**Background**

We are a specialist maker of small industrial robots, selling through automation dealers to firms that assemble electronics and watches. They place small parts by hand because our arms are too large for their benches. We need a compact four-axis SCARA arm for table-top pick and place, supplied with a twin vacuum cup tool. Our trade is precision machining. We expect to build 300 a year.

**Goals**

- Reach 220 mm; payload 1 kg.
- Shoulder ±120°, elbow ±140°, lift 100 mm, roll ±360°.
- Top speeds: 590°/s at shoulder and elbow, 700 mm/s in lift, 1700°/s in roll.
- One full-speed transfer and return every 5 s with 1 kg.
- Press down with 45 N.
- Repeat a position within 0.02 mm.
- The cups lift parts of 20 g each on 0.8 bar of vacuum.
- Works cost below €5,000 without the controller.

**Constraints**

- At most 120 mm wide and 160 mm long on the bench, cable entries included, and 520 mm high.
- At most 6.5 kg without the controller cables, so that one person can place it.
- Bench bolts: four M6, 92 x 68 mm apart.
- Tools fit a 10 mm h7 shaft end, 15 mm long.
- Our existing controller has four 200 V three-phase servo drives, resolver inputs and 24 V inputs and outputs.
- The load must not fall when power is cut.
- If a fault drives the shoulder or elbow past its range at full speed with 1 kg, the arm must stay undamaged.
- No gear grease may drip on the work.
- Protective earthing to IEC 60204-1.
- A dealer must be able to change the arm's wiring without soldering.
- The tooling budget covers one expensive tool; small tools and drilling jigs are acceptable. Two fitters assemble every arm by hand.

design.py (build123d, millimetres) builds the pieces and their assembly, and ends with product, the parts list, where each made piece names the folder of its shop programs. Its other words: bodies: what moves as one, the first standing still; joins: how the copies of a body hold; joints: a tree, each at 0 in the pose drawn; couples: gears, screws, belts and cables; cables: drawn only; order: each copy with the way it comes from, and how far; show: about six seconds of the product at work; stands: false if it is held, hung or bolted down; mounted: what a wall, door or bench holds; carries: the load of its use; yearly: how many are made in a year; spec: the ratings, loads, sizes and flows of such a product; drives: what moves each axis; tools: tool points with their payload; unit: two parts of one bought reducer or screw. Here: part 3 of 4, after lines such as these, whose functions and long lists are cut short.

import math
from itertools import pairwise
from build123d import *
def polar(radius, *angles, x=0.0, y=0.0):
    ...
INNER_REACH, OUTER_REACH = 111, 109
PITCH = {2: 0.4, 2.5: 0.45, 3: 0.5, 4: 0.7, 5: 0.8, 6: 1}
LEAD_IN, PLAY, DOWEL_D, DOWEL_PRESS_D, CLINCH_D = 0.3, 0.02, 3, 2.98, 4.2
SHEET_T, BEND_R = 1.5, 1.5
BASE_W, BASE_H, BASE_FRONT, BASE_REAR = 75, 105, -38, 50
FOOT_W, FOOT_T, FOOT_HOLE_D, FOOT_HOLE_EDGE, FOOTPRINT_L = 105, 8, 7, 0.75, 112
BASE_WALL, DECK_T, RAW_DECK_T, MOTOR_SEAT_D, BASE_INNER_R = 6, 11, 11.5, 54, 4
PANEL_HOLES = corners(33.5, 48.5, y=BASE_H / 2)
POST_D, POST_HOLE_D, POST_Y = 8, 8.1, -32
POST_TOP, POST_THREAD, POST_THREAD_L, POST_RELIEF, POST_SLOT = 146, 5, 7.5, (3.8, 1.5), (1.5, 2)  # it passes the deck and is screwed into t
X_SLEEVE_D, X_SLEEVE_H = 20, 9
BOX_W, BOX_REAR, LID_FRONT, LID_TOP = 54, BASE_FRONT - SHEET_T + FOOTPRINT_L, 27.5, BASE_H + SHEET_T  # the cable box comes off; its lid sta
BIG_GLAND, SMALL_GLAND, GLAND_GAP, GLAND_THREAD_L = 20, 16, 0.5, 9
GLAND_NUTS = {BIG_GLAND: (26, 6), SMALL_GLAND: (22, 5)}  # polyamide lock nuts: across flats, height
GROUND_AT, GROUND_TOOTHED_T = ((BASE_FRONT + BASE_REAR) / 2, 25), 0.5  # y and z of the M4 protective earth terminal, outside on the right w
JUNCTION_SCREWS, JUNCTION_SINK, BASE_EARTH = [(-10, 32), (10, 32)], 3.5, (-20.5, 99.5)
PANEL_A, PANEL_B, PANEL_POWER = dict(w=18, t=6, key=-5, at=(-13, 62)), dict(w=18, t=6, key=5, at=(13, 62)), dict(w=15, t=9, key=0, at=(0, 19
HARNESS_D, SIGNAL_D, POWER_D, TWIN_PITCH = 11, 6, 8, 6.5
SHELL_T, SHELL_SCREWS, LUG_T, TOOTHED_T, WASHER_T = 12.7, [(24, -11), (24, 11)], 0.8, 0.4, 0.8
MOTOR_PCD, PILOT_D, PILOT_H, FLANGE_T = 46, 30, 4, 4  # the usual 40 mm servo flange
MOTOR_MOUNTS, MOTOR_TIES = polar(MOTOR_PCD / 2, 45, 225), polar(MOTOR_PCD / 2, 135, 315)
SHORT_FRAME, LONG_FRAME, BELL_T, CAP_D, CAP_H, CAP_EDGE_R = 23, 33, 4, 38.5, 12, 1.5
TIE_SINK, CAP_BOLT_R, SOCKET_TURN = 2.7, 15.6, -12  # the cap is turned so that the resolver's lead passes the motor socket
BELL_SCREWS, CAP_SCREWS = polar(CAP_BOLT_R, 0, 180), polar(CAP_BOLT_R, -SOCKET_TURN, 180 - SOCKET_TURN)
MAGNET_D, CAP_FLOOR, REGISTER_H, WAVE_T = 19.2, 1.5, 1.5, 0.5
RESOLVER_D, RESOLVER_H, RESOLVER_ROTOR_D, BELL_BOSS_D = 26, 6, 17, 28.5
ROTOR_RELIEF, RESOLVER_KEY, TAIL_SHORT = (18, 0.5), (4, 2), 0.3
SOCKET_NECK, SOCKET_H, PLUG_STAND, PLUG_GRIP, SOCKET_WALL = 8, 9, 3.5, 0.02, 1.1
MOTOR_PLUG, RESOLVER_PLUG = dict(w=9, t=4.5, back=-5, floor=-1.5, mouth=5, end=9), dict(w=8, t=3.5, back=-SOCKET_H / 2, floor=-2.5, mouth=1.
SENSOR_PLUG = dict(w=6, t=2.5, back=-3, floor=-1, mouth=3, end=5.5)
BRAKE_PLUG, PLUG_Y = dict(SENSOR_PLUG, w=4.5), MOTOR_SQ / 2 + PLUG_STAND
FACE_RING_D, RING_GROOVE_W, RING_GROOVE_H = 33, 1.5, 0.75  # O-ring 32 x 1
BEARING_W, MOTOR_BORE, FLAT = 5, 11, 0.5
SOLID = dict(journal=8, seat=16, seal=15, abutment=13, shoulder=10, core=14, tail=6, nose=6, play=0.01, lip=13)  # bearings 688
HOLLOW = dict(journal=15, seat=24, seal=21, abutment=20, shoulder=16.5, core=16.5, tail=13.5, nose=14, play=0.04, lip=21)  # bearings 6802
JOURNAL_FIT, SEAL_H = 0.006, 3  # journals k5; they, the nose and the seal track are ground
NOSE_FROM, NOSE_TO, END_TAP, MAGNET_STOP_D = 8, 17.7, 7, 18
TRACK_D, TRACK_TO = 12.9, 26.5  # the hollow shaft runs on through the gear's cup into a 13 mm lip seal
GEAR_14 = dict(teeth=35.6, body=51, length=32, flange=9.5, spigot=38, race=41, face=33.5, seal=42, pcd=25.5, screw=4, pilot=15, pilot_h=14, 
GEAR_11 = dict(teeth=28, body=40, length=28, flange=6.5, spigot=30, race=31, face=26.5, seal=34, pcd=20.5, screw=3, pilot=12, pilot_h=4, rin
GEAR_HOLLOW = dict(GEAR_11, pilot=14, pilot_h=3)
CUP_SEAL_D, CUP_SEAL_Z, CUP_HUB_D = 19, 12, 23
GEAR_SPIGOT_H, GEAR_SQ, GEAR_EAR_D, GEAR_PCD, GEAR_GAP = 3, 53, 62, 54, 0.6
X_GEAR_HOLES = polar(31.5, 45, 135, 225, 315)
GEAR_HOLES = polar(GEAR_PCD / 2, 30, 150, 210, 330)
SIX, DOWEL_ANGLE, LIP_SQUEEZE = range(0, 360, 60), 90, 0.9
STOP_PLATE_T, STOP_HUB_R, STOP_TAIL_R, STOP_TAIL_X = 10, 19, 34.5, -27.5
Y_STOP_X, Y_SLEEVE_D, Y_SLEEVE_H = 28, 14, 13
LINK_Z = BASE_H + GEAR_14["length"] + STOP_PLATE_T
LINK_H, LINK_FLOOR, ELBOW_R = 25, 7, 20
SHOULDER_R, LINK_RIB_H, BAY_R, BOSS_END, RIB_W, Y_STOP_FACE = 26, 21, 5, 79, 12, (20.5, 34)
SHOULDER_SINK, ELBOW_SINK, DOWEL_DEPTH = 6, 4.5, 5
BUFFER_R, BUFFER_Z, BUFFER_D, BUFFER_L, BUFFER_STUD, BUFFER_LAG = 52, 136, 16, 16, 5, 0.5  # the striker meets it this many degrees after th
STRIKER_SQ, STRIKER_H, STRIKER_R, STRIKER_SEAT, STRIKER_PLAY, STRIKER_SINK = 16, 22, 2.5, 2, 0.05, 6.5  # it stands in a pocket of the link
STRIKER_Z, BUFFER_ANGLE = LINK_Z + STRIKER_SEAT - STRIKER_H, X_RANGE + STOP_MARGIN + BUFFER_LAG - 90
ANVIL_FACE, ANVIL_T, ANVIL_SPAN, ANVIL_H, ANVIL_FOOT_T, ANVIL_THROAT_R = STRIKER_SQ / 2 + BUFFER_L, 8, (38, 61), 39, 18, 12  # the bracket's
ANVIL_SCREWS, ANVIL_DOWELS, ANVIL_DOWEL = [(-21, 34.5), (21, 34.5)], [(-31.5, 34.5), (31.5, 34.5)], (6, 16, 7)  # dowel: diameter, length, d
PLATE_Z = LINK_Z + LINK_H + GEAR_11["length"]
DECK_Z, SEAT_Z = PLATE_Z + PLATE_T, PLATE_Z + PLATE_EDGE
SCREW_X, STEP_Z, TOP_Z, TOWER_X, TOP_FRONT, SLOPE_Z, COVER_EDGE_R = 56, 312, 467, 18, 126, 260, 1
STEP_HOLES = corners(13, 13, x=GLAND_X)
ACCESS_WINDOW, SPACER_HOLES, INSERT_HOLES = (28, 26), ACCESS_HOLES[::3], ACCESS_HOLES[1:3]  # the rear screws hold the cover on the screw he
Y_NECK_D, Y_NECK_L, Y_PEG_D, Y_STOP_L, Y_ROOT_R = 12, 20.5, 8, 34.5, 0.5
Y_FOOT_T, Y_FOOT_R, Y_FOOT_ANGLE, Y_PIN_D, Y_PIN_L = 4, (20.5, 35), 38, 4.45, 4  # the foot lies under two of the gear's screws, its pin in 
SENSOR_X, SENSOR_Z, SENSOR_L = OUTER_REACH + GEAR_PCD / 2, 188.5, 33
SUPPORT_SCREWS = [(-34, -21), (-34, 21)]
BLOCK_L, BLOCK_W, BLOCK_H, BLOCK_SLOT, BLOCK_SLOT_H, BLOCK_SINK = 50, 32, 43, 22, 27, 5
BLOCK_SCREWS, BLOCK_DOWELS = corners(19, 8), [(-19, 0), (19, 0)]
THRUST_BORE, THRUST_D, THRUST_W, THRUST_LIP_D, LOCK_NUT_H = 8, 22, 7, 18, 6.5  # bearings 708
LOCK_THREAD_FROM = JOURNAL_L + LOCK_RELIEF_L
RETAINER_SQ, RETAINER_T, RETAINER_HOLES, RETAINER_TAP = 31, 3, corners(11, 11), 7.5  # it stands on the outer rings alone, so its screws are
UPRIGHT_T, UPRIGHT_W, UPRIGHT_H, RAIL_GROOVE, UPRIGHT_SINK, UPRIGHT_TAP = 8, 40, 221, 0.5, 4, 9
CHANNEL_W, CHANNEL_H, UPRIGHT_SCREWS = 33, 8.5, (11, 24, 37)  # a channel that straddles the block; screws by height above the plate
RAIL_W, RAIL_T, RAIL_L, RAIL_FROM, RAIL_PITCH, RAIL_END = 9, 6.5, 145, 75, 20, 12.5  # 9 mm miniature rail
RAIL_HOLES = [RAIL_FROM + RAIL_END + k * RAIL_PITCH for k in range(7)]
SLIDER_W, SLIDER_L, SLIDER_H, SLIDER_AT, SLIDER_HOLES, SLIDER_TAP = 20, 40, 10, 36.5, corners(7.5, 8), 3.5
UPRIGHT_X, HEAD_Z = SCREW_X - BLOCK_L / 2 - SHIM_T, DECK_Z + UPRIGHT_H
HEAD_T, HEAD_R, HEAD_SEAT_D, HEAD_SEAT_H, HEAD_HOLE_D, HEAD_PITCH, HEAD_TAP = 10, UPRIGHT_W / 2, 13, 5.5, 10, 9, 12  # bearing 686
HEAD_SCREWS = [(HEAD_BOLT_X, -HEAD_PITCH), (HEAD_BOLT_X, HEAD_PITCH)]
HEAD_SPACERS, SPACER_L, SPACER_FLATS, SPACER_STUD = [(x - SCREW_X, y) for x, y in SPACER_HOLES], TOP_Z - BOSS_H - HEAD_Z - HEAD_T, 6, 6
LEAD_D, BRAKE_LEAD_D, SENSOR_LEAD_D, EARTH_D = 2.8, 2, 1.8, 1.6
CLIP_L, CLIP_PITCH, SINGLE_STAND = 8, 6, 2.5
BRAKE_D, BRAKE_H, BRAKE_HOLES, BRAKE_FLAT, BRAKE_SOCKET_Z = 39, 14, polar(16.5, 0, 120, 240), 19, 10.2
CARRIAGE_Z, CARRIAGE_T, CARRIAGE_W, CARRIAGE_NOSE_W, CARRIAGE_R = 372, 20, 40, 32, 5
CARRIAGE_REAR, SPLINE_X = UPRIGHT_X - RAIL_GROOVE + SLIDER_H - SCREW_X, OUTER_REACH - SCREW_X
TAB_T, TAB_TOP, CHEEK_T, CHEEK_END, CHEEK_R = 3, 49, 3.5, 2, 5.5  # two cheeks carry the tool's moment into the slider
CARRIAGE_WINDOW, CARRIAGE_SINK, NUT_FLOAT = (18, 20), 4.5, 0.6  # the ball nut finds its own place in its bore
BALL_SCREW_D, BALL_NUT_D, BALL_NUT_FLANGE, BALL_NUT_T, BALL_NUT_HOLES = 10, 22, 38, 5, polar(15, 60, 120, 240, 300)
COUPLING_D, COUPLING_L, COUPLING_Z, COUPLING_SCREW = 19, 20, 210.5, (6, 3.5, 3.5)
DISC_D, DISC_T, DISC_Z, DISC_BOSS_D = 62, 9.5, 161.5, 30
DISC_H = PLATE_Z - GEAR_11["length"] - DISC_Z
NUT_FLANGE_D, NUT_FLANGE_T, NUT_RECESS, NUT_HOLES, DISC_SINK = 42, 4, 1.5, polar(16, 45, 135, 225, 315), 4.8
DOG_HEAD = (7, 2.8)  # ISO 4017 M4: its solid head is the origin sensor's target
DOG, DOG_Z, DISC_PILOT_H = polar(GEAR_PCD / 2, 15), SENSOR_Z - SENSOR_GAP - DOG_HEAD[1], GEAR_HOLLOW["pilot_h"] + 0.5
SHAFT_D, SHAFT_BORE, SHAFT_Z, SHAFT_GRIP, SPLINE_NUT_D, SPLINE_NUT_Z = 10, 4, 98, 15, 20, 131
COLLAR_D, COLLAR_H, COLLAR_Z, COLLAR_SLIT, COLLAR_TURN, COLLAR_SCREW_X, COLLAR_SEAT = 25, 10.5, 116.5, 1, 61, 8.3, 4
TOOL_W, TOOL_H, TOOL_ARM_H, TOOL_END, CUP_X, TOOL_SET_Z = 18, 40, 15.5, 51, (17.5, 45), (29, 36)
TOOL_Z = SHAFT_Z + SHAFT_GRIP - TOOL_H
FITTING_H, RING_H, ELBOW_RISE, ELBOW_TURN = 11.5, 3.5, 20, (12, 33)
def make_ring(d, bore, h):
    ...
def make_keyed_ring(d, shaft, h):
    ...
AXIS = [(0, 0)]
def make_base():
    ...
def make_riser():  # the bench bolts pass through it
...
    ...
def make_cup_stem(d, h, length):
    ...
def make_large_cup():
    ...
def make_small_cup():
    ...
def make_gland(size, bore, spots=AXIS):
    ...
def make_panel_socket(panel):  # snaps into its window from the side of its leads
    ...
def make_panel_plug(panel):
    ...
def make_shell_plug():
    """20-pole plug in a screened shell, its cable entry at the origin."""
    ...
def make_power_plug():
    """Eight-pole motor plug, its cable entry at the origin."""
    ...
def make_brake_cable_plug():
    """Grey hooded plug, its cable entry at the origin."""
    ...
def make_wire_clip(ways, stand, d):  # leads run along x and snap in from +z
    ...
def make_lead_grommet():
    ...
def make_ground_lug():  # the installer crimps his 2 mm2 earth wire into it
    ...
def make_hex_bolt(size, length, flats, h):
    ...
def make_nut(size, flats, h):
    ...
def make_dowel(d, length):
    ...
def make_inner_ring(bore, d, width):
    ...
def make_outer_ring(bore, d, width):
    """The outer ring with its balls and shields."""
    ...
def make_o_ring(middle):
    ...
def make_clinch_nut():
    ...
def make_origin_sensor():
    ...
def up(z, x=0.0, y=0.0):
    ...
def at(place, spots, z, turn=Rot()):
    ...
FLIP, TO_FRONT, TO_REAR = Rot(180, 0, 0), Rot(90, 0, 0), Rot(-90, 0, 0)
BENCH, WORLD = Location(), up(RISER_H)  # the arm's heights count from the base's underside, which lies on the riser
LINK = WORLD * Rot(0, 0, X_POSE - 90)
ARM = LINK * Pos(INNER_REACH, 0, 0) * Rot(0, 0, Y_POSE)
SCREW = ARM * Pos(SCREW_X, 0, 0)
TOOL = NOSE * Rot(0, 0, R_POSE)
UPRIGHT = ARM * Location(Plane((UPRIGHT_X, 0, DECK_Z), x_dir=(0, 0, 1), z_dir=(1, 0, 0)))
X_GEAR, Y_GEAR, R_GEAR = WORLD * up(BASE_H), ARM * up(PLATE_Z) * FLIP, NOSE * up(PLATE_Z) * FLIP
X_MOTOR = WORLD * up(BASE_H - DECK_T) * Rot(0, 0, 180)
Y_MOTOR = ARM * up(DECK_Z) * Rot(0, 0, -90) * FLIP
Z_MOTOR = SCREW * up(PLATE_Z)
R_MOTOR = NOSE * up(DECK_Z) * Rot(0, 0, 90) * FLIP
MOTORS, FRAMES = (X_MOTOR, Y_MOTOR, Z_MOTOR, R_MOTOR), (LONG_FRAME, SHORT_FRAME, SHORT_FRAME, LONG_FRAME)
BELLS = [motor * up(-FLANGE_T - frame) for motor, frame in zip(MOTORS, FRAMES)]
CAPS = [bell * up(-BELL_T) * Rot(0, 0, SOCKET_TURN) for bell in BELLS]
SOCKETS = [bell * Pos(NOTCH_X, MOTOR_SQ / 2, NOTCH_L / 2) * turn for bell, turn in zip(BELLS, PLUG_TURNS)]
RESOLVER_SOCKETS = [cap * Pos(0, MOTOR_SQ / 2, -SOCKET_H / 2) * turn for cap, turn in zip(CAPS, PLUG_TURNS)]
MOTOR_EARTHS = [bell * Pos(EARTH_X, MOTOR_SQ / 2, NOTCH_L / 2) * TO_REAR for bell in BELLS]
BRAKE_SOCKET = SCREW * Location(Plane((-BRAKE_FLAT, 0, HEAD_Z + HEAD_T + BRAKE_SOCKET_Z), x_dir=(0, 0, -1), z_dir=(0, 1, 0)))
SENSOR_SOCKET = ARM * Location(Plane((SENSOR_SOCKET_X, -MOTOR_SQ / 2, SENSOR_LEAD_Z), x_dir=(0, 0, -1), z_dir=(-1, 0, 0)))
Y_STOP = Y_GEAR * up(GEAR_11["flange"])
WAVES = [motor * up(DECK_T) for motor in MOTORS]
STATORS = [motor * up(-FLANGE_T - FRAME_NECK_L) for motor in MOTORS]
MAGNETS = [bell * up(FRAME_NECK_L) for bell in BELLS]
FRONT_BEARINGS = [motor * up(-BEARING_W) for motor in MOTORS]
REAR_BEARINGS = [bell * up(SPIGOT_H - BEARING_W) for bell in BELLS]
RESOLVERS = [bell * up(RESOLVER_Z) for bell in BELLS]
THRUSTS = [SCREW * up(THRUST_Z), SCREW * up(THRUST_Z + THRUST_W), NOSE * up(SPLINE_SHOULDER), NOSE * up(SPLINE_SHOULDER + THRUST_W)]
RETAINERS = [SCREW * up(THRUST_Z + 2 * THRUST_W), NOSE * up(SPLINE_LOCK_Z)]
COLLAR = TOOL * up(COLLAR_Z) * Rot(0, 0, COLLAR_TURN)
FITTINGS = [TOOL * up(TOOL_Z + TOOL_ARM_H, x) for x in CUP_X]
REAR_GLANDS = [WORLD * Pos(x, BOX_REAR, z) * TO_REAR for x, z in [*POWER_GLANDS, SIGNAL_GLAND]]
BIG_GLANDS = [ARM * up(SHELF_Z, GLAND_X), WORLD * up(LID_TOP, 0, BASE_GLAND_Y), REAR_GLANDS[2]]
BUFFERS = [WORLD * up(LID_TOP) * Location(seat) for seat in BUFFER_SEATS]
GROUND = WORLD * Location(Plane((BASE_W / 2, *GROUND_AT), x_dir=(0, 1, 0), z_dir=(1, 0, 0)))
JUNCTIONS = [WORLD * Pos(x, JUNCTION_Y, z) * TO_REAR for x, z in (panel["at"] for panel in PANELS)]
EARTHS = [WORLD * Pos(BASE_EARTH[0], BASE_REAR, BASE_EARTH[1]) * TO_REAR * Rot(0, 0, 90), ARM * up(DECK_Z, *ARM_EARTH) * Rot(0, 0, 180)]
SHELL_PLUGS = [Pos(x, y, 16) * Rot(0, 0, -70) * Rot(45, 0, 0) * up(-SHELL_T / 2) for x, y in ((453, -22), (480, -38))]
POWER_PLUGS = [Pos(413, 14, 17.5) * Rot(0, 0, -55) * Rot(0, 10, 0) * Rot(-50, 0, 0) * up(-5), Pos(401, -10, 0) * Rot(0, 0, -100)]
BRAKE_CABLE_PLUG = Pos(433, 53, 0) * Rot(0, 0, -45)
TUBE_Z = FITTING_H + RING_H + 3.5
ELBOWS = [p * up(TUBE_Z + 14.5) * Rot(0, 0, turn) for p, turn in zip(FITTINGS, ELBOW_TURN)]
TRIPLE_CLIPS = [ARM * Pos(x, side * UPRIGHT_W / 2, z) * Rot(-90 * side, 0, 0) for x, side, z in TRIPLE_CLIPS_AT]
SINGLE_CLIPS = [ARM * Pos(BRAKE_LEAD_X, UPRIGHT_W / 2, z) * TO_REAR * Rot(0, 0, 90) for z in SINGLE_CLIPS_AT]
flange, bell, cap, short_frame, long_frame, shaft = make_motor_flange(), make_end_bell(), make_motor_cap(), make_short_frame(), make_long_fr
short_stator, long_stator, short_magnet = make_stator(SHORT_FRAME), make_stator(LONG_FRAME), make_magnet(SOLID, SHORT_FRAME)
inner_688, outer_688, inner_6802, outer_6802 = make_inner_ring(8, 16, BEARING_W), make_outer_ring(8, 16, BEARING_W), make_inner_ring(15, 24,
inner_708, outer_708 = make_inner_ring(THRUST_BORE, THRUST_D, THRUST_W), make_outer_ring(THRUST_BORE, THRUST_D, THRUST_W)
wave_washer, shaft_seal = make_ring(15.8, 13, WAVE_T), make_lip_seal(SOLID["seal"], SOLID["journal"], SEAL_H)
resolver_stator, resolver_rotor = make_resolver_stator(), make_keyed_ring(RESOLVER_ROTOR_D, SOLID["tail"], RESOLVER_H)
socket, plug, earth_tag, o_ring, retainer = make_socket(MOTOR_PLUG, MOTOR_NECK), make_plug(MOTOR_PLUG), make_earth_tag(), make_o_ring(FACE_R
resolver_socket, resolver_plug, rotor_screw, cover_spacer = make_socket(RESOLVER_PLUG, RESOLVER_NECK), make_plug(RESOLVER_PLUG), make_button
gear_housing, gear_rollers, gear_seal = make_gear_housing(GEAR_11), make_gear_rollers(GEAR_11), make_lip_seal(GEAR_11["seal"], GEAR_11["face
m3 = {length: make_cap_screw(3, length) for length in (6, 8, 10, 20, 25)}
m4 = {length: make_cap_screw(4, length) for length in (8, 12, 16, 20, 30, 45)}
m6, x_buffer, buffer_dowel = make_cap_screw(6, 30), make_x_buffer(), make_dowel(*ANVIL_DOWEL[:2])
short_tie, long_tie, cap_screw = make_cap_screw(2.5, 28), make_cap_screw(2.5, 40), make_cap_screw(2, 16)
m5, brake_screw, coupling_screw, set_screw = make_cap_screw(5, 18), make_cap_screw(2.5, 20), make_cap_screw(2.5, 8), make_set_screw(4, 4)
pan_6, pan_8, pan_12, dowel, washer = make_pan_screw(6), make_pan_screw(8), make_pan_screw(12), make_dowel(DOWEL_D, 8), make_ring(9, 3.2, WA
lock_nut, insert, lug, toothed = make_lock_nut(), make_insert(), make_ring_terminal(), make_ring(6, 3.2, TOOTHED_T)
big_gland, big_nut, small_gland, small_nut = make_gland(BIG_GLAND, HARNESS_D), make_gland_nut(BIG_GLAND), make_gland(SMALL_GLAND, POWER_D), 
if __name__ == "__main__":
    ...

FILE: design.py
    clinch_nut, triple_clip, single_clip = make_clinch_nut(), make_wire_clip(3, PLUG_STAND, LEAD_D), make_wire_clip(1, SINGLE_STAND, BRAKE_LEAD_D)
    shell_plug, power_plug = make_shell_plug(), make_power_plug()
    fitting, ring, collet, tube, reducer, elbow = make_air_fitting(), make_ring(7.6, 4, RING_H), make_ring(8.6, 4, 2.5), make_ring(4, 2.5, TUBE_Z + 3.5), make_air_reducer(), make_air_elbow()
    assembly = Compound(children=[
        # base
        WORLD * make_base(),  # Base-1
        BENCH * make_riser(),  # Riser-1
        WORLD * Pos(0, BASE_FRONT, 0) * TO_FRONT * make_front_panel(),  # Front panel-1
        WORLD * make_cable_box(),  # Cable box-1
        WORLD * up(BASE_H) * make_box_lid(),  # Box lid-1
        *[WORLD * Pos(x, y, z) * turn * pan_6 for y, turn in ((BASE_FRONT - SHEET_T, TO_FRONT), (BASE_REAR + SHEET_T, TO_REAR)) for x, z in PANEL_HOLES],  # Panel screw
        WORLD * make_connector_bracket(),  # Connector bracket-1
        *[p * clinch_nut for p in at(WORLD, JUNCTION_SCREWS, FOOT_T + SHEET_T) + at(ARM, STEP_HOLES, SHELF_Z - SHEET_T, FLIP)],  # Clinch nut
        *[p * m3[8] for p in at(WORLD, JUNCTION_SCREWS, JUNCTION_SINK, FLIP)],  # Bracket screw
        JUNCTIONS[0] * make_panel_socket(PANEL_A),  # Panel socket A-1
        JUNCTIONS[0] * make_panel_plug(PANEL_A),  # Panel plug A-1
        JUNCTIONS[1] * make_panel_socket(PANEL_B),  # Panel socket B-1
        JUNCTIONS[1] * make_panel_plug(PANEL_B),  # Panel plug B-1
        JUNCTIONS[2] * make_panel_socket(PANEL_POWER),  # Panel socket-1
        JUNCTIONS[2] * make_panel_plug(PANEL_POWER),  # Panel plug-1
        *[p * big_gland for p in BIG_GLANDS[:2]],  # Large gland
        BIG_GLANDS[2] * make_gland(BIG_GLAND, SIGNAL_D, polar(TWIN_PITCH / 2, 0, 180)),  # Twin gland-1
        *[p * up(-SHEET_T) * big_nut for p in BIG_GLANDS],  # Large gland nut
        *[p * small_gland for p in REAR_GLANDS[:2]],  # Small gland
        *[p * up(-SHEET_T) * Rot(0, 0, 30) * small_nut for p in REAR_GLANDS[:2]],  # Small gland nut
        *[p * toothed for p in EARTHS + MOTOR_EARTHS],  # Toothed washer
        *[p * up(TOOTHED_T) * lug for p in EARTHS],  # Earth lug
        *[p * up(TOOTHED_T + LUG_T) * pan_6 for p in EARTHS + MOTOR_EARTHS],  # Earth screw
        GROUND * make_ring(8, 4.3, GROUND_TOOTHED_T),  # Ground toothed washer-1
        GROUND * up(GROUND_TOOTHED_T) * make_ground_lug(),  # Ground lug-1
        GROUND * up(GROUND_TOOTHED_T + LUG_T) * make_ring(9, 4.3, WASHER_T),  # Ground washer-1
        GROUND * up(GROUND_TOOTHED_T + LUG_T + WASHER_T) * m4[8],  # Ground screw-1
        *[p * shell_plug for p in SHELL_PLUGS],  # Signal plug
        *[p * power_plug for p in POWER_PLUGS],  # Power plug
        BRAKE_CABLE_PLUG * make_brake_cable_plug(),  # Brake cable plug-1
        WORLD * up(FOOT_T, 0, POST_Y) * make_stop_post(),  # Stop post-1
        WORLD * up(POST_TOP - X_SLEEVE_H, 0, POST_Y) * make_x_stop_sleeve(),  # X stop sleeve-1
        WORLD * up(LID_TOP) * make_buffer_bracket(),  # Buffer bracket-1
        *[p * x_buffer for p in BUFFERS],  # X buffer
        *[p * buffer_dowel for p in at(WORLD, ANVIL_DOWELS, BASE_H - ANVIL_DOWEL[2])],  # Buffer dowel
        *[p * m6 for p in at(WORLD, ANVIL_SCREWS, LID_TOP + ANVIL_FOOT_T)],  # Buffer screw
        # motors, in the order X, Y, Z, R
        *[p * flange for p in MOTORS[:3]],  # Motor flange
        R_MOTOR * make_hollow_flange(),  # Hollow flange-1
        *[p * up(-FLANGE_T) * short_frame for p in (Y_MOTOR, Z_MOTOR)],  # Short frame
        *[p * up(-FLANGE_T) * long_frame for p in (X_MOTOR, R_MOTOR)],  # Long frame
        *[p * bell for p in BELLS[:3]],  # End bell
        BELLS[3] * make_hollow_end_bell(),  # Hollow end bell-1
        *[p * cap for p in CAPS[:3]],  # Motor cap
        CAPS[3] * make_hollow_cap(),  # Hollow cap-1
        X_MOTOR * make_long_shaft(),  # Long shaft-1
        *[p * shaft for p in (Y_MOTOR, Z_MOTOR)],  # Motor shaft
        R_MOTOR * make_hollow_shaft(),  # Hollow shaft-1
        STATORS[0] * long_stator,  # X stator-1
        *[p * short_stator for p in STATORS[1:3]],  # Stator
        STATORS[3] * long_stator,  # R stator-1
        MAGNETS[0] * make_magnet(SOLID, LONG_FRAME),  # X magnet-1
        *[p * short_magnet for p in MAGNETS[1:3]],  # Magnet
        MAGNETS[3] * make_magnet(HOLLOW, LONG_FRAME),  # R magnet-1
        *[p * inner_688 for pair in zip(FRONT_BEARINGS[:3], REAR_BEARINGS) for p in pair],  # Motor bearing inner
        *[p * outer_688 for pair in zip(FRONT_BEARINGS[:3], REAR_BEARINGS) for p in pair],  # Motor bearing outer
        *[p * inner_6802 for p in (FRONT_BEARINGS[3], REAR_BEARINGS[3])],  # Hollow bearing inner
        *[p * outer_6802 for p in (FRONT_BEARINGS[3], REAR_BEARINGS[3])],  # Hollow bearing outer
        *[p * up(-WAVE_T) * wave_washer for p in REAR_BEARINGS[:3]],  # Wave washer
        REAR_BEARINGS[3] * up(-WAVE_T) * make_ring(23.8, 21, WAVE_T),  # Large wave washer-1
        *[p * up(PILOT_H - SEAL_H) * shaft_seal for p in MOTORS[:3]],  # Shaft seal
        R_MOTOR * up(PILOT_H - SEAL_H) * make_hollow_shaft_seal(),  # Hollow shaft seal-1
        *[p * resolver_stator for p in RESOLVERS],  # Resolver stator
        *[p * up(-RESOLVER_H) * resolver_rotor for p in RESOLVERS[:3]],  # Resolver rotor
        RESOLVERS[3] * up(-RESOLVER_H) * make_keyed_ring(RESOLVER_ROTOR_D, HOLLOW["tail"], RESOLVER_H),  # Hollow resolver rotor-1
        *[p * up(-RESOLVER_H) * FLIP * washer for p in RESOLVERS[:3]],  # Rotor washer
        *[p * up(-RESOLVER_H - WASHER_T) * FLIP * rotor_screw for p in RESOLVERS[:3]],  # Rotor screw
        *[p * socket for p in SOCKETS],  # Motor socket
        *[p * up(TOOTHED_T) * earth_tag for p in MOTOR_EARTHS],  # Earth tag
        *[p * plug for p in SOCKETS],  # Motor plug
        *[p * resolver_socket for p in RESOLVER_SOCKETS],  # Resolver socket
        *[p * resolver_plug for p in RESOLVER_SOCKETS],  # Resolver plug
        *[p * short_tie for motor in (Y_MOTOR, Z_MOTOR) for p in at(motor, MOTOR_TIES, -TIE_SINK)],  # Short tie screw
        *[p * long_tie for motor in (X_MOTOR, R_MOTOR) for p in at(motor, MOTOR_TIES, -TIE_SINK)],  # Long tie screw
        *[p * cap_screw for place in CAPS for p in at(place, CAP_SCREWS, -CAP_H, FLIP)],  # Cap screw
        *[p * m4[12] for motor in MOTORS for p in at(motor, MOTOR_MOUNTS, -FLANGE_T, FLIP)],  # Motor screw
        *[p * up(-RING_GROOVE_H / 2) * o_ring for p in (X_MOTOR, Y_MOTOR, R_MOTOR)],  # Motor O-ring
        # gears
        X_GEAR * make_gear_housing(GEAR_14),  # X gear housing-1
        X_GEAR * make_gear_rollers(GEAR_14),  # X gear rollers-1
        X_GEAR * up(GEAR_14["length"] - GEAR_GAP) * FLIP * make_lip_seal(GEAR_14["seal"], GEAR_14["face"] - LIP_SQUEEZE, 3),  # X gear seal-1
        LINK * up(BASE_H) * make_gear_output(GEAR_14),  # X gear output-1
        WAVES[0] * make_wave_generator(GEAR_14),  # X wave generator-1
        Y_GEAR * gear_housing,  # Y gear housing-1
        Y_GEAR * gear_rollers,  # Y gear rollers-1
        Y_GEAR * up(GEAR_11["length"] - GEAR_GAP) * FLIP * gear_seal,  # Y gear seal-1
        LINK * up(PLATE_Z, INNER_REACH) * FLIP * make_gear_output(GEAR_11),  # Y gear output-1
        WAVES[1] * make_wave_generator(GEAR_11),  # Y wave generator-1
        R_GEAR * gear_housing,  # R gear housing-1
        R_GEAR * gear_rollers,  # R gear rollers-1
        R_GEAR * up(GEAR_11["length"] - GEAR_GAP) * FLIP * gear_seal,  # R gear seal-1
        TOOL * up(PLATE_Z) * FLIP * make_gear_output(GEAR_HOLLOW),  # R gear output-1
        TOOL * up(PLATE_Z - CUP_SEAL_Z - SEAL_H) * make_lip_seal(CUP_SEAL_D, TRACK_D, SEAL_H),  # Cup seal-1
        WAVES[3] * make_wave_generator(GEAR_HOLLOW),  # R wave generator-1
        *[p * up(NOSE_TO + TAIL_SHORT) * washer for p in MOTORS[:2]],  # Cam washer
        *[p * up(NOSE_TO + TAIL_SHORT + WASHER_T) * pan_6 for p in MOTORS[:2]],  # Cam screw
        X_GEAR * up(RING_GROOVE_H / 2) * make_o_ring(GEAR_14["ring"]),  # Large O-ring-1
        *[p * up(RING_GROOVE_H / 2) * o_ring for p in (Y_GEAR, R_GEAR)],  # Gear O-ring
        *[p * m5 for p in at(WORLD, X_GEAR_HOLES, BASE_H - RAW_DECK_T, FLIP)],  # X gear screw
        *[p * m4[16] for gear, spots in ((Y_GEAR, GEAR_HOLES[1:3]), (R_GEAR, GEAR_HOLES)) for p in at(gear, spots, GEAR_11["flange"])],  # Gear screw
        # inner link
        LINK * up(LINK_Z - STOP_PLATE_T) * make_stop_plate(),  # Stop plate-1
        LINK * up(LINK_Z) * make_inner_link(),  # Inner link-1
        LINK * up(STRIKER_Z, BUFFER_R) * make_striker(),  # Striker-1
        LINK * up(STRIKER_Z + STRIKER_SINK, BUFFER_R) * FLIP * m6,  # Striker screw-1
        *[p * m4[30] for p in at(LINK, SHOULDER_SCREWS, LINK_Z + LINK_RIB_H - SHOULDER_SINK)],  # Shoulder screw
        *[p * m3[25] for p in at(LINK, shifted(OUTPUT_SCREWS, INNER_REACH), LINK_Z + ELBOW_SINK, FLIP)],  # Elbow screw
        at(LINK, SHOULDER_DOWEL, LINK_Z - STOP_PLATE_T - DOWEL_DEPTH)[0] * make_dowel(DOWEL_D, 20),  # Shoulder dowel-1
        at(LINK, shifted(OUTPUT_DOWEL, INNER_REACH), LINK_Z + LINK_H + DOWEL_DEPTH - 8)[0] * dowel,  # Dowel-1
        at(TOOL, OUTPUT_DOWEL, DISC_Z + DISC_H + DOWEL_DEPTH - 8)[0] * dowel,  # Dowel-2
        # outer arm
        ARM * up(PLATE_Z) * make_arm_plate(),  # Arm plate-1
        Y_STOP * make_y_stop(),  # Y stop-1
        Y_STOP * up(Y_NECK_L + Y_ROOT_R, Y_STOP_X) * make_y_stop_sleeve(),  # Y stop sleeve-1
        *[p * m4[20] for p in at(Y_STOP, Y_STOP_HOLES, Y_FOOT_T)],  # Stop screw
        ARM * up(SENSOR_Z, SENSOR_X) * make_origin_sensor(),  # Origin sensor-1
        ARM * up(DECK_Z, SENSOR_X) * make_nut(4, 7, 2),  # Sensor nut-1
        SENSOR_SOCKET * make_socket(SENSOR_PLUG),  # Sensor socket-1
        SENSOR_SOCKET * make_plug(SENSOR_PLUG),  # Sensor plug-1
        ARM * up(PLATE_Z) * make_lead_grommet(),  # Lead grommet-1
        *[p * triple_clip for p in TRIPLE_CLIPS],  # Triple clip
        *[p * single_clip for p in SINGLE_CLIPS],  # Single clip
        ARM * make_harness_support(),  # Harness support-1
        *[p * m3[8] for p in at(ARM, SUPPORT_SCREWS, DECK_Z + SHEET_T)],  # Support screw
        ARM * make_cover(),  # Cover-1
        ARM * make_rear_bracket(),  # Rear bracket-1
        *[p * pan_6 for p in at(ARM, STEP_HOLES[1:3], STEP_Z)],  # Cover screw
        *[p * pan_8 for p in at(ARM, STEP_HOLES[::3], STEP_Z + SHEET_T)],  # Rear bracket screw
        *[p * insert for p in at(ARM, INSERT_HOLES, TOP_Z)],  # Insert
        ARM * up(TOP_Z) * make_access_plate(),  # Access plate-1
        *[p * pan_6 for p in at(ARM, INSERT_HOLES, TOP_Z + SHEET_T)],  # Access screw
        *[p * cover_spacer for p in at(SCREW, HEAD_SPACERS, HEAD_Z + HEAD_T)],  # Cover spacer
        *[p * pan_12 for p in at(ARM, SPACER_HOLES, TOP_Z + SHEET_T)],  # Tower screw
        # Z drive
        SCREW * up(DECK_Z) * make_bearing_block(),  # Bearing block-1
        *[p * m4[45] for p in at(SCREW, BLOCK_SCREWS, DECK_Z + BLOCK_H - BLOCK_SINK)],  # Block screw
        *[p * dowel for p in at(SCREW, BLOCK_DOWELS, DECK_Z - DOWEL_DEPTH + 0.5)],  # Block dowel
        *[p * inner_708 for p in THRUSTS],  # Thrust bearing inner
        *[p * outer_708 for p in THRUSTS],  # Thrust bearing outer
        *[p * retainer for p in RETAINERS],  # Bearing retainer
        *[p * m3[10] for place in RETAINERS for p in at(place, RETAINER_HOLES, RETAINER_T)],  # Retainer screw
        *[p * lock_nut for p in (SCREW * up(THRUST_Z) * FLIP, TOOL * up(SPLINE_LOCK_Z))],  # Lock nut
        SCREW * make_ball_screw(),  # Ball screw-1
        SCREW * up(CARRIAGE_Z) * make_ball_nut(),  # Ball nut-1
        *[p * m3[20] for p in at(SCREW, BALL_NUT_HOLES, CARRIAGE_Z + CARRIAGE_T - CARRIAGE_SINK)],  # Ball nut screw
        SCREW * up(COUPLING_Z) * make_coupling(),  # Coupling-1
        *[SCREW * Pos(COUPLING_SCREW[0], -COUPLING_SCREW[2], COUPLING_Z + z) * TO_FRONT * coupling_screw for z in (COUPLING_SCREW[1], COUPLING_L - COUPLING_SCREW[1])],  # Coupling screw
        RETAINERS[0] * up(RETAINER_T) * make_lower_damper(),  # Lower damper-1
        UPRIGHT * make_upright(),  # Upright-1
        *[p * m4[12] for p in at(UPRIGHT, [(h, 0) for h in UPRIGHT_SCREWS], UPRIGHT_SINK - UPRIGHT_T, FLIP)],  # Upright screw
        UPRIGHT * make_upright_shim(),  # Upright shim-1
        UPRIGHT * up(-RAIL_GROOVE) * make_rail(),  # Rail-1
        *[p * m3[8] for p in at(UPRIGHT, [(h, 0) for h in RAIL_HOLES], RAIL_T - 3.5 - RAIL_GROOVE)],  # Rail screw
        UPRIGHT * up(-RAIL_GROOVE, CARRIAGE_Z + SLIDER_AT - DECK_Z) * make_slider(),  # Slider-1
        SCREW * up(CARRIAGE_Z) * make_carriage(),  # Carriage-1
        *[SCREW * Pos(CARRIAGE_REAR + TAB_T, y, CARRIAGE_Z + SLIDER_AT + z) * Rot(0, 90, 0) * m3[6] for y, z in SLIDER_HOLES],  # Slider screw
        SCREW * up(HEAD_Z) * make_screw_head(),  # Screw head-1
        *[p * m4[20] for p in at(SCREW, HEAD_SCREWS, HEAD_Z + HEAD_T)],  # Head screw
        SCREW * up(HEAD_Z) * make_inner_ring(6, HEAD_SEAT_D, BEARING_W),  # Head bearing inner-1
        SCREW * up(HEAD_Z) * make_outer_ring(6, HEAD_SEAT_D, BEARING_W),  # Head bearing outer-1
        SCREW * up(HEAD_Z + HEAD_T) * make_brake(),  # Brake-1

        SCREW * up(HEAD_Z + HEAD_T) * make_brake_disc(),  # Brake disc-1
        BRAKE_SOCKET * make_socket(BRAKE_PLUG),  # Brake socket-1
        BRAKE_SOCKET * make_plug(BRAKE_PLUG),  # Brake plug-1
        *[p * brake_screw for p in at(SCREW, BRAKE_HOLES, HEAD_Z + HEAD_T + BRAKE_H)],  # Brake screw
        # roll axis and tool
        TOOL * up(DISC_Z) * make_roll_disc(),  # Roll disc-1
        *[p * m3[10] for p in at(TOOL, OUTPUT_SCREWS, DISC_Z + DISC_SINK, FLIP)],  # Disc screw
        at(TOOL, DOG, DOG_Z)[0] * make_hex_bolt(4, 20, *DOG_HEAD),  # Origin dog-1
        at(TOOL, DOG, DISC_Z + DISC_T)[0] * make_nut(4, 7, 3.2),  # Dog nut-1
        TOOL * make_spline_nut(),  # Spline nut-1
        *[p * m3[10] for p in at(TOOL, NUT_HOLES, NUT_TOP - NUT_FLANGE_T, FLIP)],  # Spline nut screw
        TOOL * make_spline_shaft(),  # Spline shaft-1
        COLLAR * make_stop_collar(),  # Stop collar-1
        COLLAR * Pos(COLLAR_SCREW_X, -COLLAR_SEAT, COLLAR_H / 2) * TO_FRONT * m3[10],  # Collar screw-1
        COLLAR * up(COLLAR_H) * make_upper_damper(),  # Upper damper-1
        TOOL * up(TOOL_Z) * make_tool_bracket(),  # Tool bracket-1
        *[TOOL * Pos(0, FLAT - SHAFT_D / 2 - 4, TOOL_Z + z) * TO_FRONT * set_screw for z in TOOL_SET_Z],  # Set screw
        *[p * fitting for p in FITTINGS],  # Air fitting
        *[p * up(FITTING_H) * ring for p in FITTINGS],  # Release ring
        *[p * up(4) * tube for p in FITTINGS],  # Air tube
        *[p * up(TUBE_Z) * collet for p in FITTINGS],  # Reducer collet
        *[p * up(TUBE_Z + 2.5) * reducer for p in FITTINGS],  # Air reducer
        *[p * elbow for p in ELBOWS],  # Air elbow
        TOOL * up(TOOL_Z, CUP_X[0]) * make_cup_stem(6, 3, 11),  # Small cup stem-1
        TOOL * up(TOOL_Z - 8, CUP_X[0]) * make_small_cup(),  # Small cup-1
        TOOL * up(TOOL_Z, CUP_X[1]) * make_cup_stem(12, 3, 6),  # Large cup stem-1
        TOOL * up(TOOL_Z - 3, CUP_X[1]) * make_large_cup(),  # Large cup-1
    ])


# ================================================================ the product
def point(place, x=0.0, y=0.0, z=0.0):
    return [round(v, 3) for v in (place * Pos(x, y, z)).position]


def way(place, x=0.0, y=0.0, z=1.0):
    return [round(v, 5) for v in (place * Pos(x, y, z)).position - place.position]


def some(name, *numbers):
    return [f"{name}-{n}" for n in numbers]


def every(name, last, first=1):
    return some(name, *range(first, last + 1))


def made(name, material, finish, **more):
    return {name: {"folder": name.lower().replace(" ", "_"), "material": material, "finish": finish, **more}}


def bought(what, *names, **more):
    return {name: {"bought": what, **more} for name in names}


def thread(d, spots, z0, z1, male=False, pitch=None):
    return [{"male": male, "d": d, "pitch": pitch or PITCH[d], "from": [x, y, z0], "to": [x, y, z1]} for x, y in spots]


def frameless(what, stator, magnet, grams):
    return {**bought(what, stator, material="copper", finish="copper", grams=grams[0]), **bought(what, magnet, material="steel C45", finish="nickel", grams=grams[1])}


def strain_wave(axis, gear, what, grams):
    steel, end = dict(material="alloy steel 42CrMo4", finish="#8e8a86 steel"), gear["length"]
    return {**bought(what, f"{axis} gear housing", **steel, grams=grams[0], threads=thread(5, X_GEAR_HOLES, 0, gear["flange"]) if gear is GEAR_14 else []),
            **bought(what, f"{axis} gear output", **steel, grams=grams[1], threads=thread(gear["screw"], polar(gear["pcd"] / 2, *SIX), end, end - gear["screw"] - 3)),
            **bought(what, f"{axis} gear rollers", material="bearing steel 100Cr6", finish="chrome", grams=grams[2]),
            **bought(what, f"{axis} gear seal", material="rubber NBR", finish="black rubber", grams=1),
            **bought(what, f"{axis} wave generator", **steel, grams=grams[3])}


BAR, PROFILE, SHEET, SILVER, ANODISED, BLACK = "aluminium 6061-T6", "aluminium 6063-T6", "aluminium 5052-H32", "#a5a3a4 paint", "aluminium", "black plastic"
STEEL, NYLON, NBR = dict(material="bearing steel 100Cr6", finish="steel"), dict(material="PA6", finish=BLACK), dict(material="rubber NBR", finish="black rubber")
PIECES = {}
for group in (
    made("Base", BAR, ANODISED, threads=thread(POST_THREAD, [(0, POST_Y)], FOOT_T, 0)), made("Riser", BAR, ANODISED), made("Front panel", SHEET, ANODISED), made("Cable box", SHEET, ANODISED), made("Connector bracket", "galvanised steel DX51D", "zinc steel"),
    made("Box lid", SHEET, ANODISED), made("Buffer bracket", BAR, ANODISED), made("Striker", "steel C45", "blackened steel"), made("Hollow shaft seal", "brass C360", "brass"),
    *(made(name, BAR, "#8c8884 aluminium") for name in ("Motor flange", "Hollow flange", "End bell", "Hollow end bell", "Motor cap", "Hollow cap")),
    *(made(name, PROFILE, "#8c8884 aluminium") for name in ("Short frame", "Long frame")),
    *(made(name, "steel C45", "steel") for name in ("Motor shaft", "Long shaft", "Hollow shaft")),
    *(made(name, BAR, ANODISED) for name in ("Inner link", "Arm plate", "Bearing block", "Upright", "Screw head", "Carriage", "Roll disc", "Tool bracket")),
    *(made(name, "TPU", "black rubber") for name in ("X stop sleeve", "Y stop sleeve", "Lower damper", "Upper damper")),
    made("Stop plate", "steel C45", "nickel"), made("Y stop", "alloy steel 42CrMo4", "blackened steel"), made("Stop collar", "stainless steel 303", "stainless steel"),
    made("Stop post", "alloy steel 42CrMo4", "zinc steel", threads=thread(POST_THREAD, AXIS, -POST_RELIEF[1], -POST_THREAD_L, True)), made("Upright shim", "stainless steel 304", "stainless steel"),
    made("Bearing retainer", "stainless steel 304", "stainless steel"), made("Harness support", "galvanised steel DX51D", "zinc steel"), made("Rear bracket", "stainless steel 304", "stainless steel"),
    made("Cover", "ABS V0", SILVER), made("Access plate", SHEET, SILVER),
    # drives
    frameless("keyed frameless servo motor 35 x 20, 200 V 50 W 0.16 N m", "X stator", "X magnet", (105, 20)),
    frameless("keyed frameless servo motor 35 x 10, 200 V 30 W 0.095 N m", "Stator", "Magnet", (62, 10)),
    frameless("keyed frameless servo motor 35 x 20, wide bore, 200 V 30 W 0.105 N m at 2700 rpm, 8500 rpm at most", "R stator", "R magnet", (105, 11)),
    bought("resolver stator 26 x 6 with key, 7 V 10 kHz", "Resolver stator", material="electrical steel M270-35A", finish="steel", grams=13),
    bought("resolver rotor, bore 6 with flat", "Resolver rotor", material="electrical steel M270-35A", finish="steel", grams=9),
    bought("resolver rotor, bore 13.5 with flat", "Hollow resolver rotor", material="electrical steel M270-35A", finish="steel", grams=4),
    strain_wave("X", GEAR_14, "strain wave reducer, size 14, 50:1, with crossed roller bearing", (265, 130, 11, 45)),
    strain_wave("Y", GEAR_11, "strain wave reducer, size 11, 50:1, with crossed roller bearing", (135, 66, 8, 29)),
    strain_wave("R", GEAR_HOLLOW, "hollow strain wave reducer, size 11, 30:1, with crossed roller bearing", (135, 54, 8, 20)),
    bought("ground ball screw 10 x 12, stroke 100", "Ball screw", **STEEL, grams=118, threads=thread(8, AXIS, THRUST_Z - 8, SCREW_SHOULDER - LOCK_THREAD_FROM, True, 1)),
    bought("ground ball screw 10 x 12, stroke 100", "Ball nut", **STEEL, grams=80, threads=thread(3, BALL_NUT_HOLES, 0, -BALL_NUT_T)),
    bought("hollow ball spline 10 x 300 with flanged nut", "Spline shaft", **STEEL, grams=145, threads=thread(8, AXIS, SHAFT_TOP, SPLINE_SHOULDER + LOCK_THREAD_FROM, True, 1)),
    bought("hollow ball spline 10 x 300 with flanged nut", "Spline nut", material="bearing steel 100Cr6", finish="blackened steel", grams=88),
    bought("miniature linear guide, 9 mm rail x 145, long block", "Rail", **STEEL, grams=55),
    bought("miniature linear guide, 9 mm rail x 145, long block", "Slider", **STEEL, grams=26, threads=thread(3, [(z, y) for y, z in SLIDER_HOLES], SLIDER_H, SLIDER_H - SLIDER_TAP)),
    bought("spring-applied brake 39 x 14, 24 V 5 W 0.32 N m", "Brake", material="mild steel S235", finish="zinc steel", grams=95),
    bought("spring-applied brake 39 x 14, 24 V 5 W 0.32 N m", "Brake disc", material="mild steel S235", finish="blackened steel", grams=9),
    bought("spring-applied brake 39 x 14, 24 V 5 W 0.32 N m", "Brake socket", **NYLON, grams=0.2),
    bought("clamp disc coupling 19 x 20, bores 6 and 6", "Coupling", material="aluminium 7075-T6", finish=ANODISED, grams=12,
           threads=[{"male": False, "d": 2.5, "pitch": PITCH[2.5], "from": [COUPLING_SCREW[0], 0.4, z], "to": [COUPLING_SCREW[0], 6, z]} for z in (COUPLING_SCREW[1], COUPLING_L - COUPLING_SCREW[1])]),
    bought("inductive proximity sensor M4, 24 V", "Origin sensor", material="stainless steel 303", finish="stainless steel", grams=3, threads=thread(4, AXIS, 0, SENSOR_L, True, 0.5)),
    # bearings and seals
    bought("BEARING 688", "Motor bearing inner", "Motor bearing outer"), bought("BEARING 6802", "Hollow bearing inner", "Hollow bearing outer"), bought("BEARING 686", "Head bearing inner", "Head bearing outer"),
    bought("angular contact ball bearing 708, 8 x 22 x 7, matched for preload", "Thrust bearing inner", **STEEL, grams=3),
    bought("angular contact ball bearing 708, 8 x 22 x 7, matched for preload", "Thrust bearing outer", **STEEL, grams=9),
    bought("wave washer for a 16 mm bearing", "Wave washer", material="spring steel", finish="blackened steel", grams=0.2),
    bought("wave washer for a 24 mm bearing", "Large wave washer", material="spring steel", finish="blackened steel", grams=0.3),
    bought("shaft lip seal 8 x 15 x 3", "Shaft seal", **NBR, grams=1),
    bought("low-friction shaft lip seal 13 x 19 x 3, FKM with a PTFE lip, 15 m/s", "Cup seal", material="rubber FKM", finish="#5a4032 rubber", grams=1),
    bought("urethane buffer 16 x 16, 90 Shore A, with a steel stud M5 x 8", "X buffer", material="TPU", finish="black rubber", grams=6, threads=thread(BUFFER_STUD, AXIS, 0, -ANVIL_T, True)),
    bought("ORING 32x1", "Motor O-ring", "Gear O-ring"), bought("ORING 39x1", "Large O-ring"),
    # cable fittings
    bought("cable gland M20x1.5", "Large gland", **NYLON, grams=11, threads=thread(BIG_GLAND, AXIS, 0, -GLAND_THREAD_L, True, 1.5)),
    bought("cable gland M20x1.5 with a two-hole insert", "Twin gland", **NYLON, grams=12, threads=thread(BIG_GLAND, AXIS, 0, -GLAND_THREAD_L, True, 1.5)),
    bought("gland lock nut M20x1.5, 26 across flats", "Large gland nut", **NYLON, grams=1.8, threads=thread(BIG_GLAND, AXIS, 0, -GLAND_NUTS[BIG_GLAND][1], False, 1.5)),
    bought("cable gland M16x1.5", "Small gland", **NYLON, grams=7, threads=thread(SMALL_GLAND, AXIS, 0, -GLAND_THREAD_L, True, 1.5)),
    bought("gland lock nut M16x1.5, 22 across flats", "Small gland nut", **NYLON, grams=1.2, threads=thread(SMALL_GLAND, AXIS, 0, -GLAND_NUTS[SMALL_GLAND][1], False, 1.5)),
    bought("motor socket with earth tag, 4 poles, 250 V 2 A", "Motor socket", **NYLON, grams=0.8), bought("motor socket with earth tag, 4 poles, 250 V 2 A", "Earth tag", material="copper", finish="tin", grams=0.3),
    bought("motor plug, 4 poles, 250 V 2 A", "Motor plug", **NYLON, grams=0.6),
    bought("resolver socket, 6 poles and screen, 50 V", "Resolver socket", **NYLON, grams=0.6), bought("resolver plug, 6 poles and screen, 50 V", "Resolver plug", **NYLON, grams=0.3),
    bought("self-adhesive sensor socket, 3 poles, 50 V", "Sensor socket", **NYLON, grams=0.3), bought("sensor plug, 3 poles, 50 V", "Sensor plug", **NYLON, grams=0.15), bought("brake plug, 2 poles, 50 V", "Brake plug", **NYLON, grams=0.1),
    bought("snap-in panel socket, 15 poles, 250 V 2 A", "Panel socket", **NYLON, grams=2), bought("cable plug, 15 poles, 250 V 2 A", "Panel plug", **NYLON, grams=2),
    *(bought(f"snap-in panel socket, 16 poles, 50 V, key {key}", f"Panel socket {key}", **NYLON, grams=2) for key in "AB"),
    *(bought(f"cable plug, 16 poles, 50 V, key {key}", f"Panel plug {key}", **NYLON, grams=2) for key in "AB"),
    bought("shell plug, 20 poles", "Signal plug", material="ABS", finish=BLACK, grams=18), bought("motor power plug, 8 poles, 250 V 5 A", "Power plug", **NYLON, grams=7),
    bought("hooded plug, 2 poles, 50 V", "Brake cable plug", material="ABS", finish="#b5b0aa plastic", grams=7),
    bought("split oblong grommet for a 17 x 5.7 slot", "Lead grommet", **NBR, grams=0.5),
    bought("self-adhesive wire clip, three ways", "Triple clip", **NYLON, grams=1.3), bought("self-adhesive wire clip, one way", "Single clip", **NYLON, grams=0.17),
    bought("ring terminal M3", "Earth lug", material="copper", finish="tin", grams=0.5),
    bought("toothed lock washer DIN 6797 A 3.2", "Toothed washer", material="spring steel", finish="zinc steel", grams=0.06),
    bought("ring terminal M4 for 1.5 to 2.5 mm2", "Ground lug", material="copper", finish="tin", grams=1.1), bought("ISO4762 M4x8", "Ground screw", finish="zinc steel"), bought("ISO7089 M4", "Ground washer"),
    bought("toothed lock washer DIN 6797 A 4.3", "Ground toothed washer", material="spring steel", finish="zinc steel", grams=0.14),
    # tool
    bought("push-in fitting M5 for 4 mm tube", "Air fitting", material="brass C360", finish="brass", grams=2.5, threads=thread(5, AXIS, 0, -4, True)),
    bought("push-in fitting M5 for 4 mm tube", "Release ring", material="acetal (POM)", finish="#d8401c plastic", grams=0.2),
    bought("air tube 4 x 2.5", "Air tube", material="PA6", finish="#2f6f8f plastic", grams=0.2),
    bought("push-in reducer 6 to 4", "Air reducer", material="brass C360", finish="nickel", grams=4), bought("push-in reducer 6 to 4", "Reducer collet", material="acetal (POM)", finish="#1f8a4c plastic", grams=0.2),
    bought("plug-in elbow for 6 mm tube", "Air elbow", **NYLON, grams=3),
    bought("vacuum cup stem M5, short", "Large cup stem", material="brass C360", finish="nickel", grams=3, threads=thread(5, AXIS, 0, 4, True)),
    bought("vacuum cup stem M5, long", "Small cup stem", material="brass C360", finish="brass", grams=2, threads=thread(5, AXIS, 0, 4, True)),
    bought("bellows vacuum cup 11", "Large cup", material="silicone", finish="#ddd5c4 rubber", grams=0.4), bought("flat vacuum cup 6", "Small cup", material="silicone", finish="#ddd5c4 rubber", grams=0.1),
    # screws, nuts and pins
    bought("ISO7045 M3x6", "Panel screw", "Earth screw", "Cam screw", "Access screw", "Cover screw", finish="zinc steel"), bought("ISO7045 M3x8", "Rear bracket screw", finish="zinc steel"),
    bought("ISO7045 M3x12", "Tower screw", finish="zinc steel"), bought("ISO7380 M3x6", "Rotor screw"), bought("ISO4017 M4x20", "Origin dog", finish="zinc steel"),
    bought("hexagon spacer M3 x 20, male and female", "Cover spacer", material="free-cutting steel 11SMnPb30", finish="zinc steel", grams=4.8,
           threads=thread(3, AXIS, 0, -SPACER_STUD, True) + thread(3, AXIS, SPACER_L, SPACER_L - END_TAP)),
    bought("ISO4762 M2.5x8", "Coupling screw"), bought("ISO4762 M2.5x20", "Brake screw"),
    bought("ISO4762 M3x8", "Bracket screw", "Support screw", "Rail screw"), bought("ISO4762 M3x6", "Slider screw"), bought("ISO4762 M3x10", "Retainer screw", "Disc screw", "Spline nut screw", "Collar screw"),
    bought("ISO4762 M3x20", "Ball nut screw"), bought("ISO4762 M3x25", "Elbow screw"), bought("ISO4762 M2x16", "Cap screw"),
    bought("ISO4762 M2.5x28", "Short tie screw", finish="zinc steel"), bought("ISO4762 M2.5x40", "Long tie screw", finish="zinc steel"),
    bought("ISO4762 M4x12", "Motor screw", "Upright screw"), bought("ISO4762 M4x16", "Gear screw", finish="zinc steel"), bought("ISO4762 M4x20", "Head screw", "Stop screw", finish="zinc steel"),
    bought("ISO4762 M4x30", "Shoulder screw"), bought("ISO4762 M4x45", "Block screw"), bought("ISO4762 M5x18", "X gear screw"), bought("ISO4762 M6x30", "Buffer screw", "Striker screw"),
    bought("ISO4026 M4x4", "Set screw"), bought("ISO4032 M4", "Dog nut"), bought("ISO4035 M4x0.5", "Sensor nut"), bought("INSERT M3x4", "Insert"), bought("CLINCH M3", "Clinch nut"),
    bought("bearing lock nut M8x1 with locking set screw, 14 x 6.5", "Lock nut", material="steel C45", finish="blackened steel", grams=5.5, threads=thread(8, AXIS, 0, LOCK_NUT_H, False, 1)),
    bought("wide washer ISO 7093, 3.2 x 9", "Cam washer", "Rotor washer", material="mild steel S235", finish="zinc steel", grams=0.4),
    bought("ISO2338 3x8", "Dowel", "Block dowel"), bought("ISO2338 3x20", "Shoulder dowel"), bought("ISO2338 6x16", "Buffer dowel"),
):
    PIECES.update(group)


def motor_copies(k):
    """The copies in motor k: 0 is X, 1 is Y, 2 is Z, 3 is R."""
    n, hollow = k + 1, k == 3
    bearings = ("Hollow", (1, 2)) if hollow else ("Motor", (2 * k + 1, 2 * k + 2))
    return dict(
        flange="Hollow flange-1" if hollow else f"Motor flange-{n}", bell="Hollow end bell-1" if hollow else f"End bell-{n}", cap="Hollow cap-1" if hollow else f"Motor cap-{n}",
        frame=("Long frame-1", "Short frame-1", "Short frame-2", "Long frame-2")[k], shaft=("Long shaft-1", "Motor shaft-1", "Motor shaft-2", "Hollow shaft-1")[k],
        stator=("X stator-1", "Stator-1", "Stator-2", "R stator-1")[k], magnet=("X magnet-1", "Magnet-1", "Magnet-2", "R magnet-1")[k],
        inner=some(f"{bearings[0]} bearing inner", *bearings[1]), outer=some(f"{bearings[0]} bearing outer", *bearings[1]),
        washer="Large wave washer-1" if hollow else f"Wave washer-{n}", seal="Hollow shaft seal-1" if hollow else f"Shaft seal-{n}",
        resolver=f"Resolver stator-{n}", target="Hollow resolver rotor-1" if hollow else f"Resolver rotor-{n}", keeper=[] if hollow else [f"Rotor washer-{n}", f"Rotor screw-{n}"],
        socket=f"Motor socket-{n}", plug=f"Motor plug-{n}", tag=f"Earth tag-{n}", toothed=f"Toothed washer-{n + 2}", earth=f"Earth screw-{n + 2}",
        resolver_socket=f"Resolver socket-{n}", resolver_plug=f"Resolver plug-{n}",
        ties=(some("Long tie screw", 1, 2), some("Short tie screw", 1, 2), some("Short tie screw", 3, 4), some("Long tie screw", 3, 4))[k],
        screws=some("Motor screw", 2 * k + 1, 2 * k + 2), cap_screws=some("Cap screw", 2 * k + 1, 2 * k + 2))


COPIES = [motor_copies(k) for k in range(4)]


def still(m):
    singles = ("flange", "bell", "cap", "frame", "stator", "washer", "seal", "resolver", "socket", "plug", "tag", "toothed", "earth", "resolver_socket", "resolver_plug")
    return [*(m[part] for part in singles), *m["outer"], *m["ties"], *m["screws"], *m["cap_screws"]]


def turning(m):
    return [m["shaft"], m["magnet"], m["target"], *m["keeper"], *m["inner"]]


def motor_joins(m):
    glued = [(m["stator"], m["frame"]), (m["magnet"], m["shaft"]), (m["resolver"], m["bell"]), (m["outer"][0], m["flange"]), (m["socket"], m["frame"]), (m["resolver_socket"], m["cap"])]
    return [*([*pair, "glue"] for pair in glued), [m["seal"], m["flange"], "glue" if m["seal"] == "Hollow shaft seal-1" else "press"], *([ring, m["shaft"], "press"] for ring in m["inner"]),
            [m["plug"], m["socket"], "press"], [m["resolver_plug"], m["resolver_socket"], "press"]]  # held by their contacts and a latch


def gear_case(axis):
    return [f"{axis} gear housing-1", f"{axis} gear rollers-1", f"{axis} gear seal-1"]


UP, DOWN, FRONT, REAR = [0, 0, 1], [0, 0, -1], [0, -1, 0], [0, 1, 0]


def put(copies, side=None, travel=60):
    copies = [copies] if isinstance(copies, str) else copies
    return {"put": copies, "from": side, "travel": travel} if side else {"put": copies}


def plug_in(copy, socket, plug, *moves):
    """A plug is brought to its socket's mouth and pushed home; the moves lead away from the mouth, in the socket's axes."""
    return {"put": [copy], "path": [way(socket, z=plug["mouth"] - plug["floor"] + 0.2), *(way(socket, *move) for move in moves)]}


def motor_plugs(k, power_moves, resolver_moves):
    return [plug_in(COPIES[k]["plug"], SOCKETS[k], MOTOR_PLUG, *power_moves), plug_in(COPIES[k]["resolver_plug"], RESOLVER_SOCKETS[k], RESOLVER_PLUG, *resolver_moves)]


def motor_steps(k, *on_nose):
    m, name, nose, tail, side = COPIES[k], "XYZR"[k], way(MOTORS[k]), way(MOTORS[k], z=-1), way(MOTORS[k], 0, 1, 0)
    front, rear = ([inner, outer] for inner, outer in zip(m["inner"], m["outer"]))
    return [{"group": f"{name} rotor", "steps": [put(m["shaft"]), put(m["magnet"], tail), put(rear, tail)]},
            {"group": f"{name} frame", "steps": [put(m["frame"]), put(m["stator"], tail)]},
            {"group": f"{name} motor", "steps": [
                put(m["flange"]), put(front, tail), put(f"@{name} frame", tail), put(f"@{name} rotor", tail, 90), put(m["seal"], nose), put(m["washer"], tail), put(m["bell"], tail), put(m["ties"], nose),
                *(put(copy, tail) for copy in (m["target"], *m["keeper"], m["resolver"])), put(m["toothed"], side), put([m["socket"], m["tag"]], side), put(m["earth"], side),
                put(m["cap"], tail), put(m["cap_screws"], tail), put(m["resolver_socket"], way(CAPS[k], 0, 1, 0)), *(put(copy, nose) for copy in on_nose)]}]


def gear_steps(axis, dowel, side):
    """A gear gets its dowel on the bench, while its cup is empty and an anvil can stand in it under the output flange."""
    return {"group": f"{axis} gear", "steps": [put([f"{axis} gear output-1", *gear_case(axis)]), put(dowel, side)]}


BACK, AHEAD = way(ARM, -1, 0, 0), way(ARM, 1, 0, 0)
PANEL_SOCKETS, PANEL_PLUGS = ([f"Panel {half}{key}-1" for key in (" A", " B", "")] for half in ("socket", "plug"))
# Cables go in with their glands and plugs, and have no steps of their own
# The harness is finished on the bench with its two glands and its plugs; it enters lid, shelf and cover by their slots
# The cable box stands 60 mm behind the base while its plugs are mated; its leads then fold into their loops, and let it come 79 mm off again
# Z is lined up by the spline: the upright is shimmed and tightened to it, the ball nut at the bottom of the stroke, the screw head at the top
ORDER = [
    *motor_steps(0, "Motor O-ring-1"), *motor_steps(1, "Motor O-ring-2", "Y wave generator-1", "Cam washer-2", "Cam screw-2"), *motor_steps(2), *motor_steps(3, "Motor O-ring-3", "R wave generator-1"),
    gear_steps("X", "Shoulder dowel-1", UP), gear_steps("Y", "Dowel-1", DOWN), gear_steps("R", "Dowel-2", DOWN),
    put("Base-1"), put("@X motor", DOWN, 130), put(COPIES[0]["screws"], DOWN, 110), put("X wave generator-1", UP), put("Cam washer-1", UP), put("Cam screw-1", UP),
    put("Large O-ring-1", UP), put("@X gear", UP), put(every("X gear screw", 4), DOWN, 120), put("Stop post-1", UP, 150), put("X stop sleeve-1", UP),
    {"group": "junction", "steps": [put("Connector bracket-1"), put(every("Clinch nut", 2), UP, 3), put(PANEL_SOCKETS, FRONT)]},
    put("@junction", REAR), put(every("Bracket screw", 2), DOWN), put(every("Buffer dowel", 2), UP),
    {"group": "lid", "steps": [put("Box lid-1"), put("Large gland-2", UP), put("Large gland nut-2", DOWN, 10)]},
    {"group": "buffers", "steps": [put("Buffer bracket-1"), *(put(f"X buffer-{k}", way(place), 20) for k, place in enumerate(BUFFERS, 1))]},
    put("@lid", UP, 20), put("@buffers", UP), put(every("Buffer screw", 2), UP), put("Toothed washer-1", REAR), put("Earth lug-1", REAR), put("Earth screw-1", REAR),
    *(put(f"Ground {name}-1", way(GROUND)) for name in ("toothed washer", "lug", "washer", "screw")), put(PANEL_PLUGS, REAR, 20),
    {"group": "cable box", "steps": [put("Cable box-1"), put(["Twin gland-1", *every("Small gland", 2)], REAR), put(["Large gland nut-3", *every("Small gland nut", 2)], FRONT)]},
    put("@cable box", REAR), put(every("Panel screw", 8, 5), REAR), *motor_plugs(0, [(8, 0, 0), (0, 40, 0)], [(-8, 0, 0), (0, 40, 0)]), put("Front panel-1", FRONT), put(every("Panel screw", 4), FRONT),
    {"group": "ball screw", "steps": [put("Bearing block-1"), put(["Thrust bearing inner-1", "Thrust bearing outer-1"], UP), put(["Thrust bearing inner-2", "Thrust bearing outer-2"], UP),
                                      put("Bearing retainer-1", UP), put(every("Retainer screw", 4), UP), put("Lower damper-1", UP), put(["Ball screw-1", "Ball nut-1"], UP), put("Lock nut-1", DOWN)]},
    {"group": "guide", "steps": [put("Upright-1"), put("Upright shim-1", AHEAD), put("Rail-1", AHEAD), put(every("Rail screw", 7), AHEAD), put("Slider-1", UP), put("Carriage-1", AHEAD), put(every("Slider screw", 4), AHEAD, 100),
                                 put(["Thrust bearing inner-3", "Thrust bearing outer-3"], UP), put(["Thrust bearing inner-4", "Thrust bearing outer-4"], UP), put("Bearing retainer-2", UP), put(every("Retainer screw", 8, 5), UP)]},
    {"group": "support", "steps": [put("Harness support-1"), put(every("Clinch nut", 6, 3), DOWN, 10), put("Large gland-1", UP), put("Large gland nut-1", DOWN, 30)]},
    {"group": "cover", "steps": [put("Cover-1"), put(every("Insert", 2), UP)]},
    {"group": "disc", "steps": [put("Roll disc-1"), put("Dog nut-1", UP), put("Origin dog-1", UP)]},
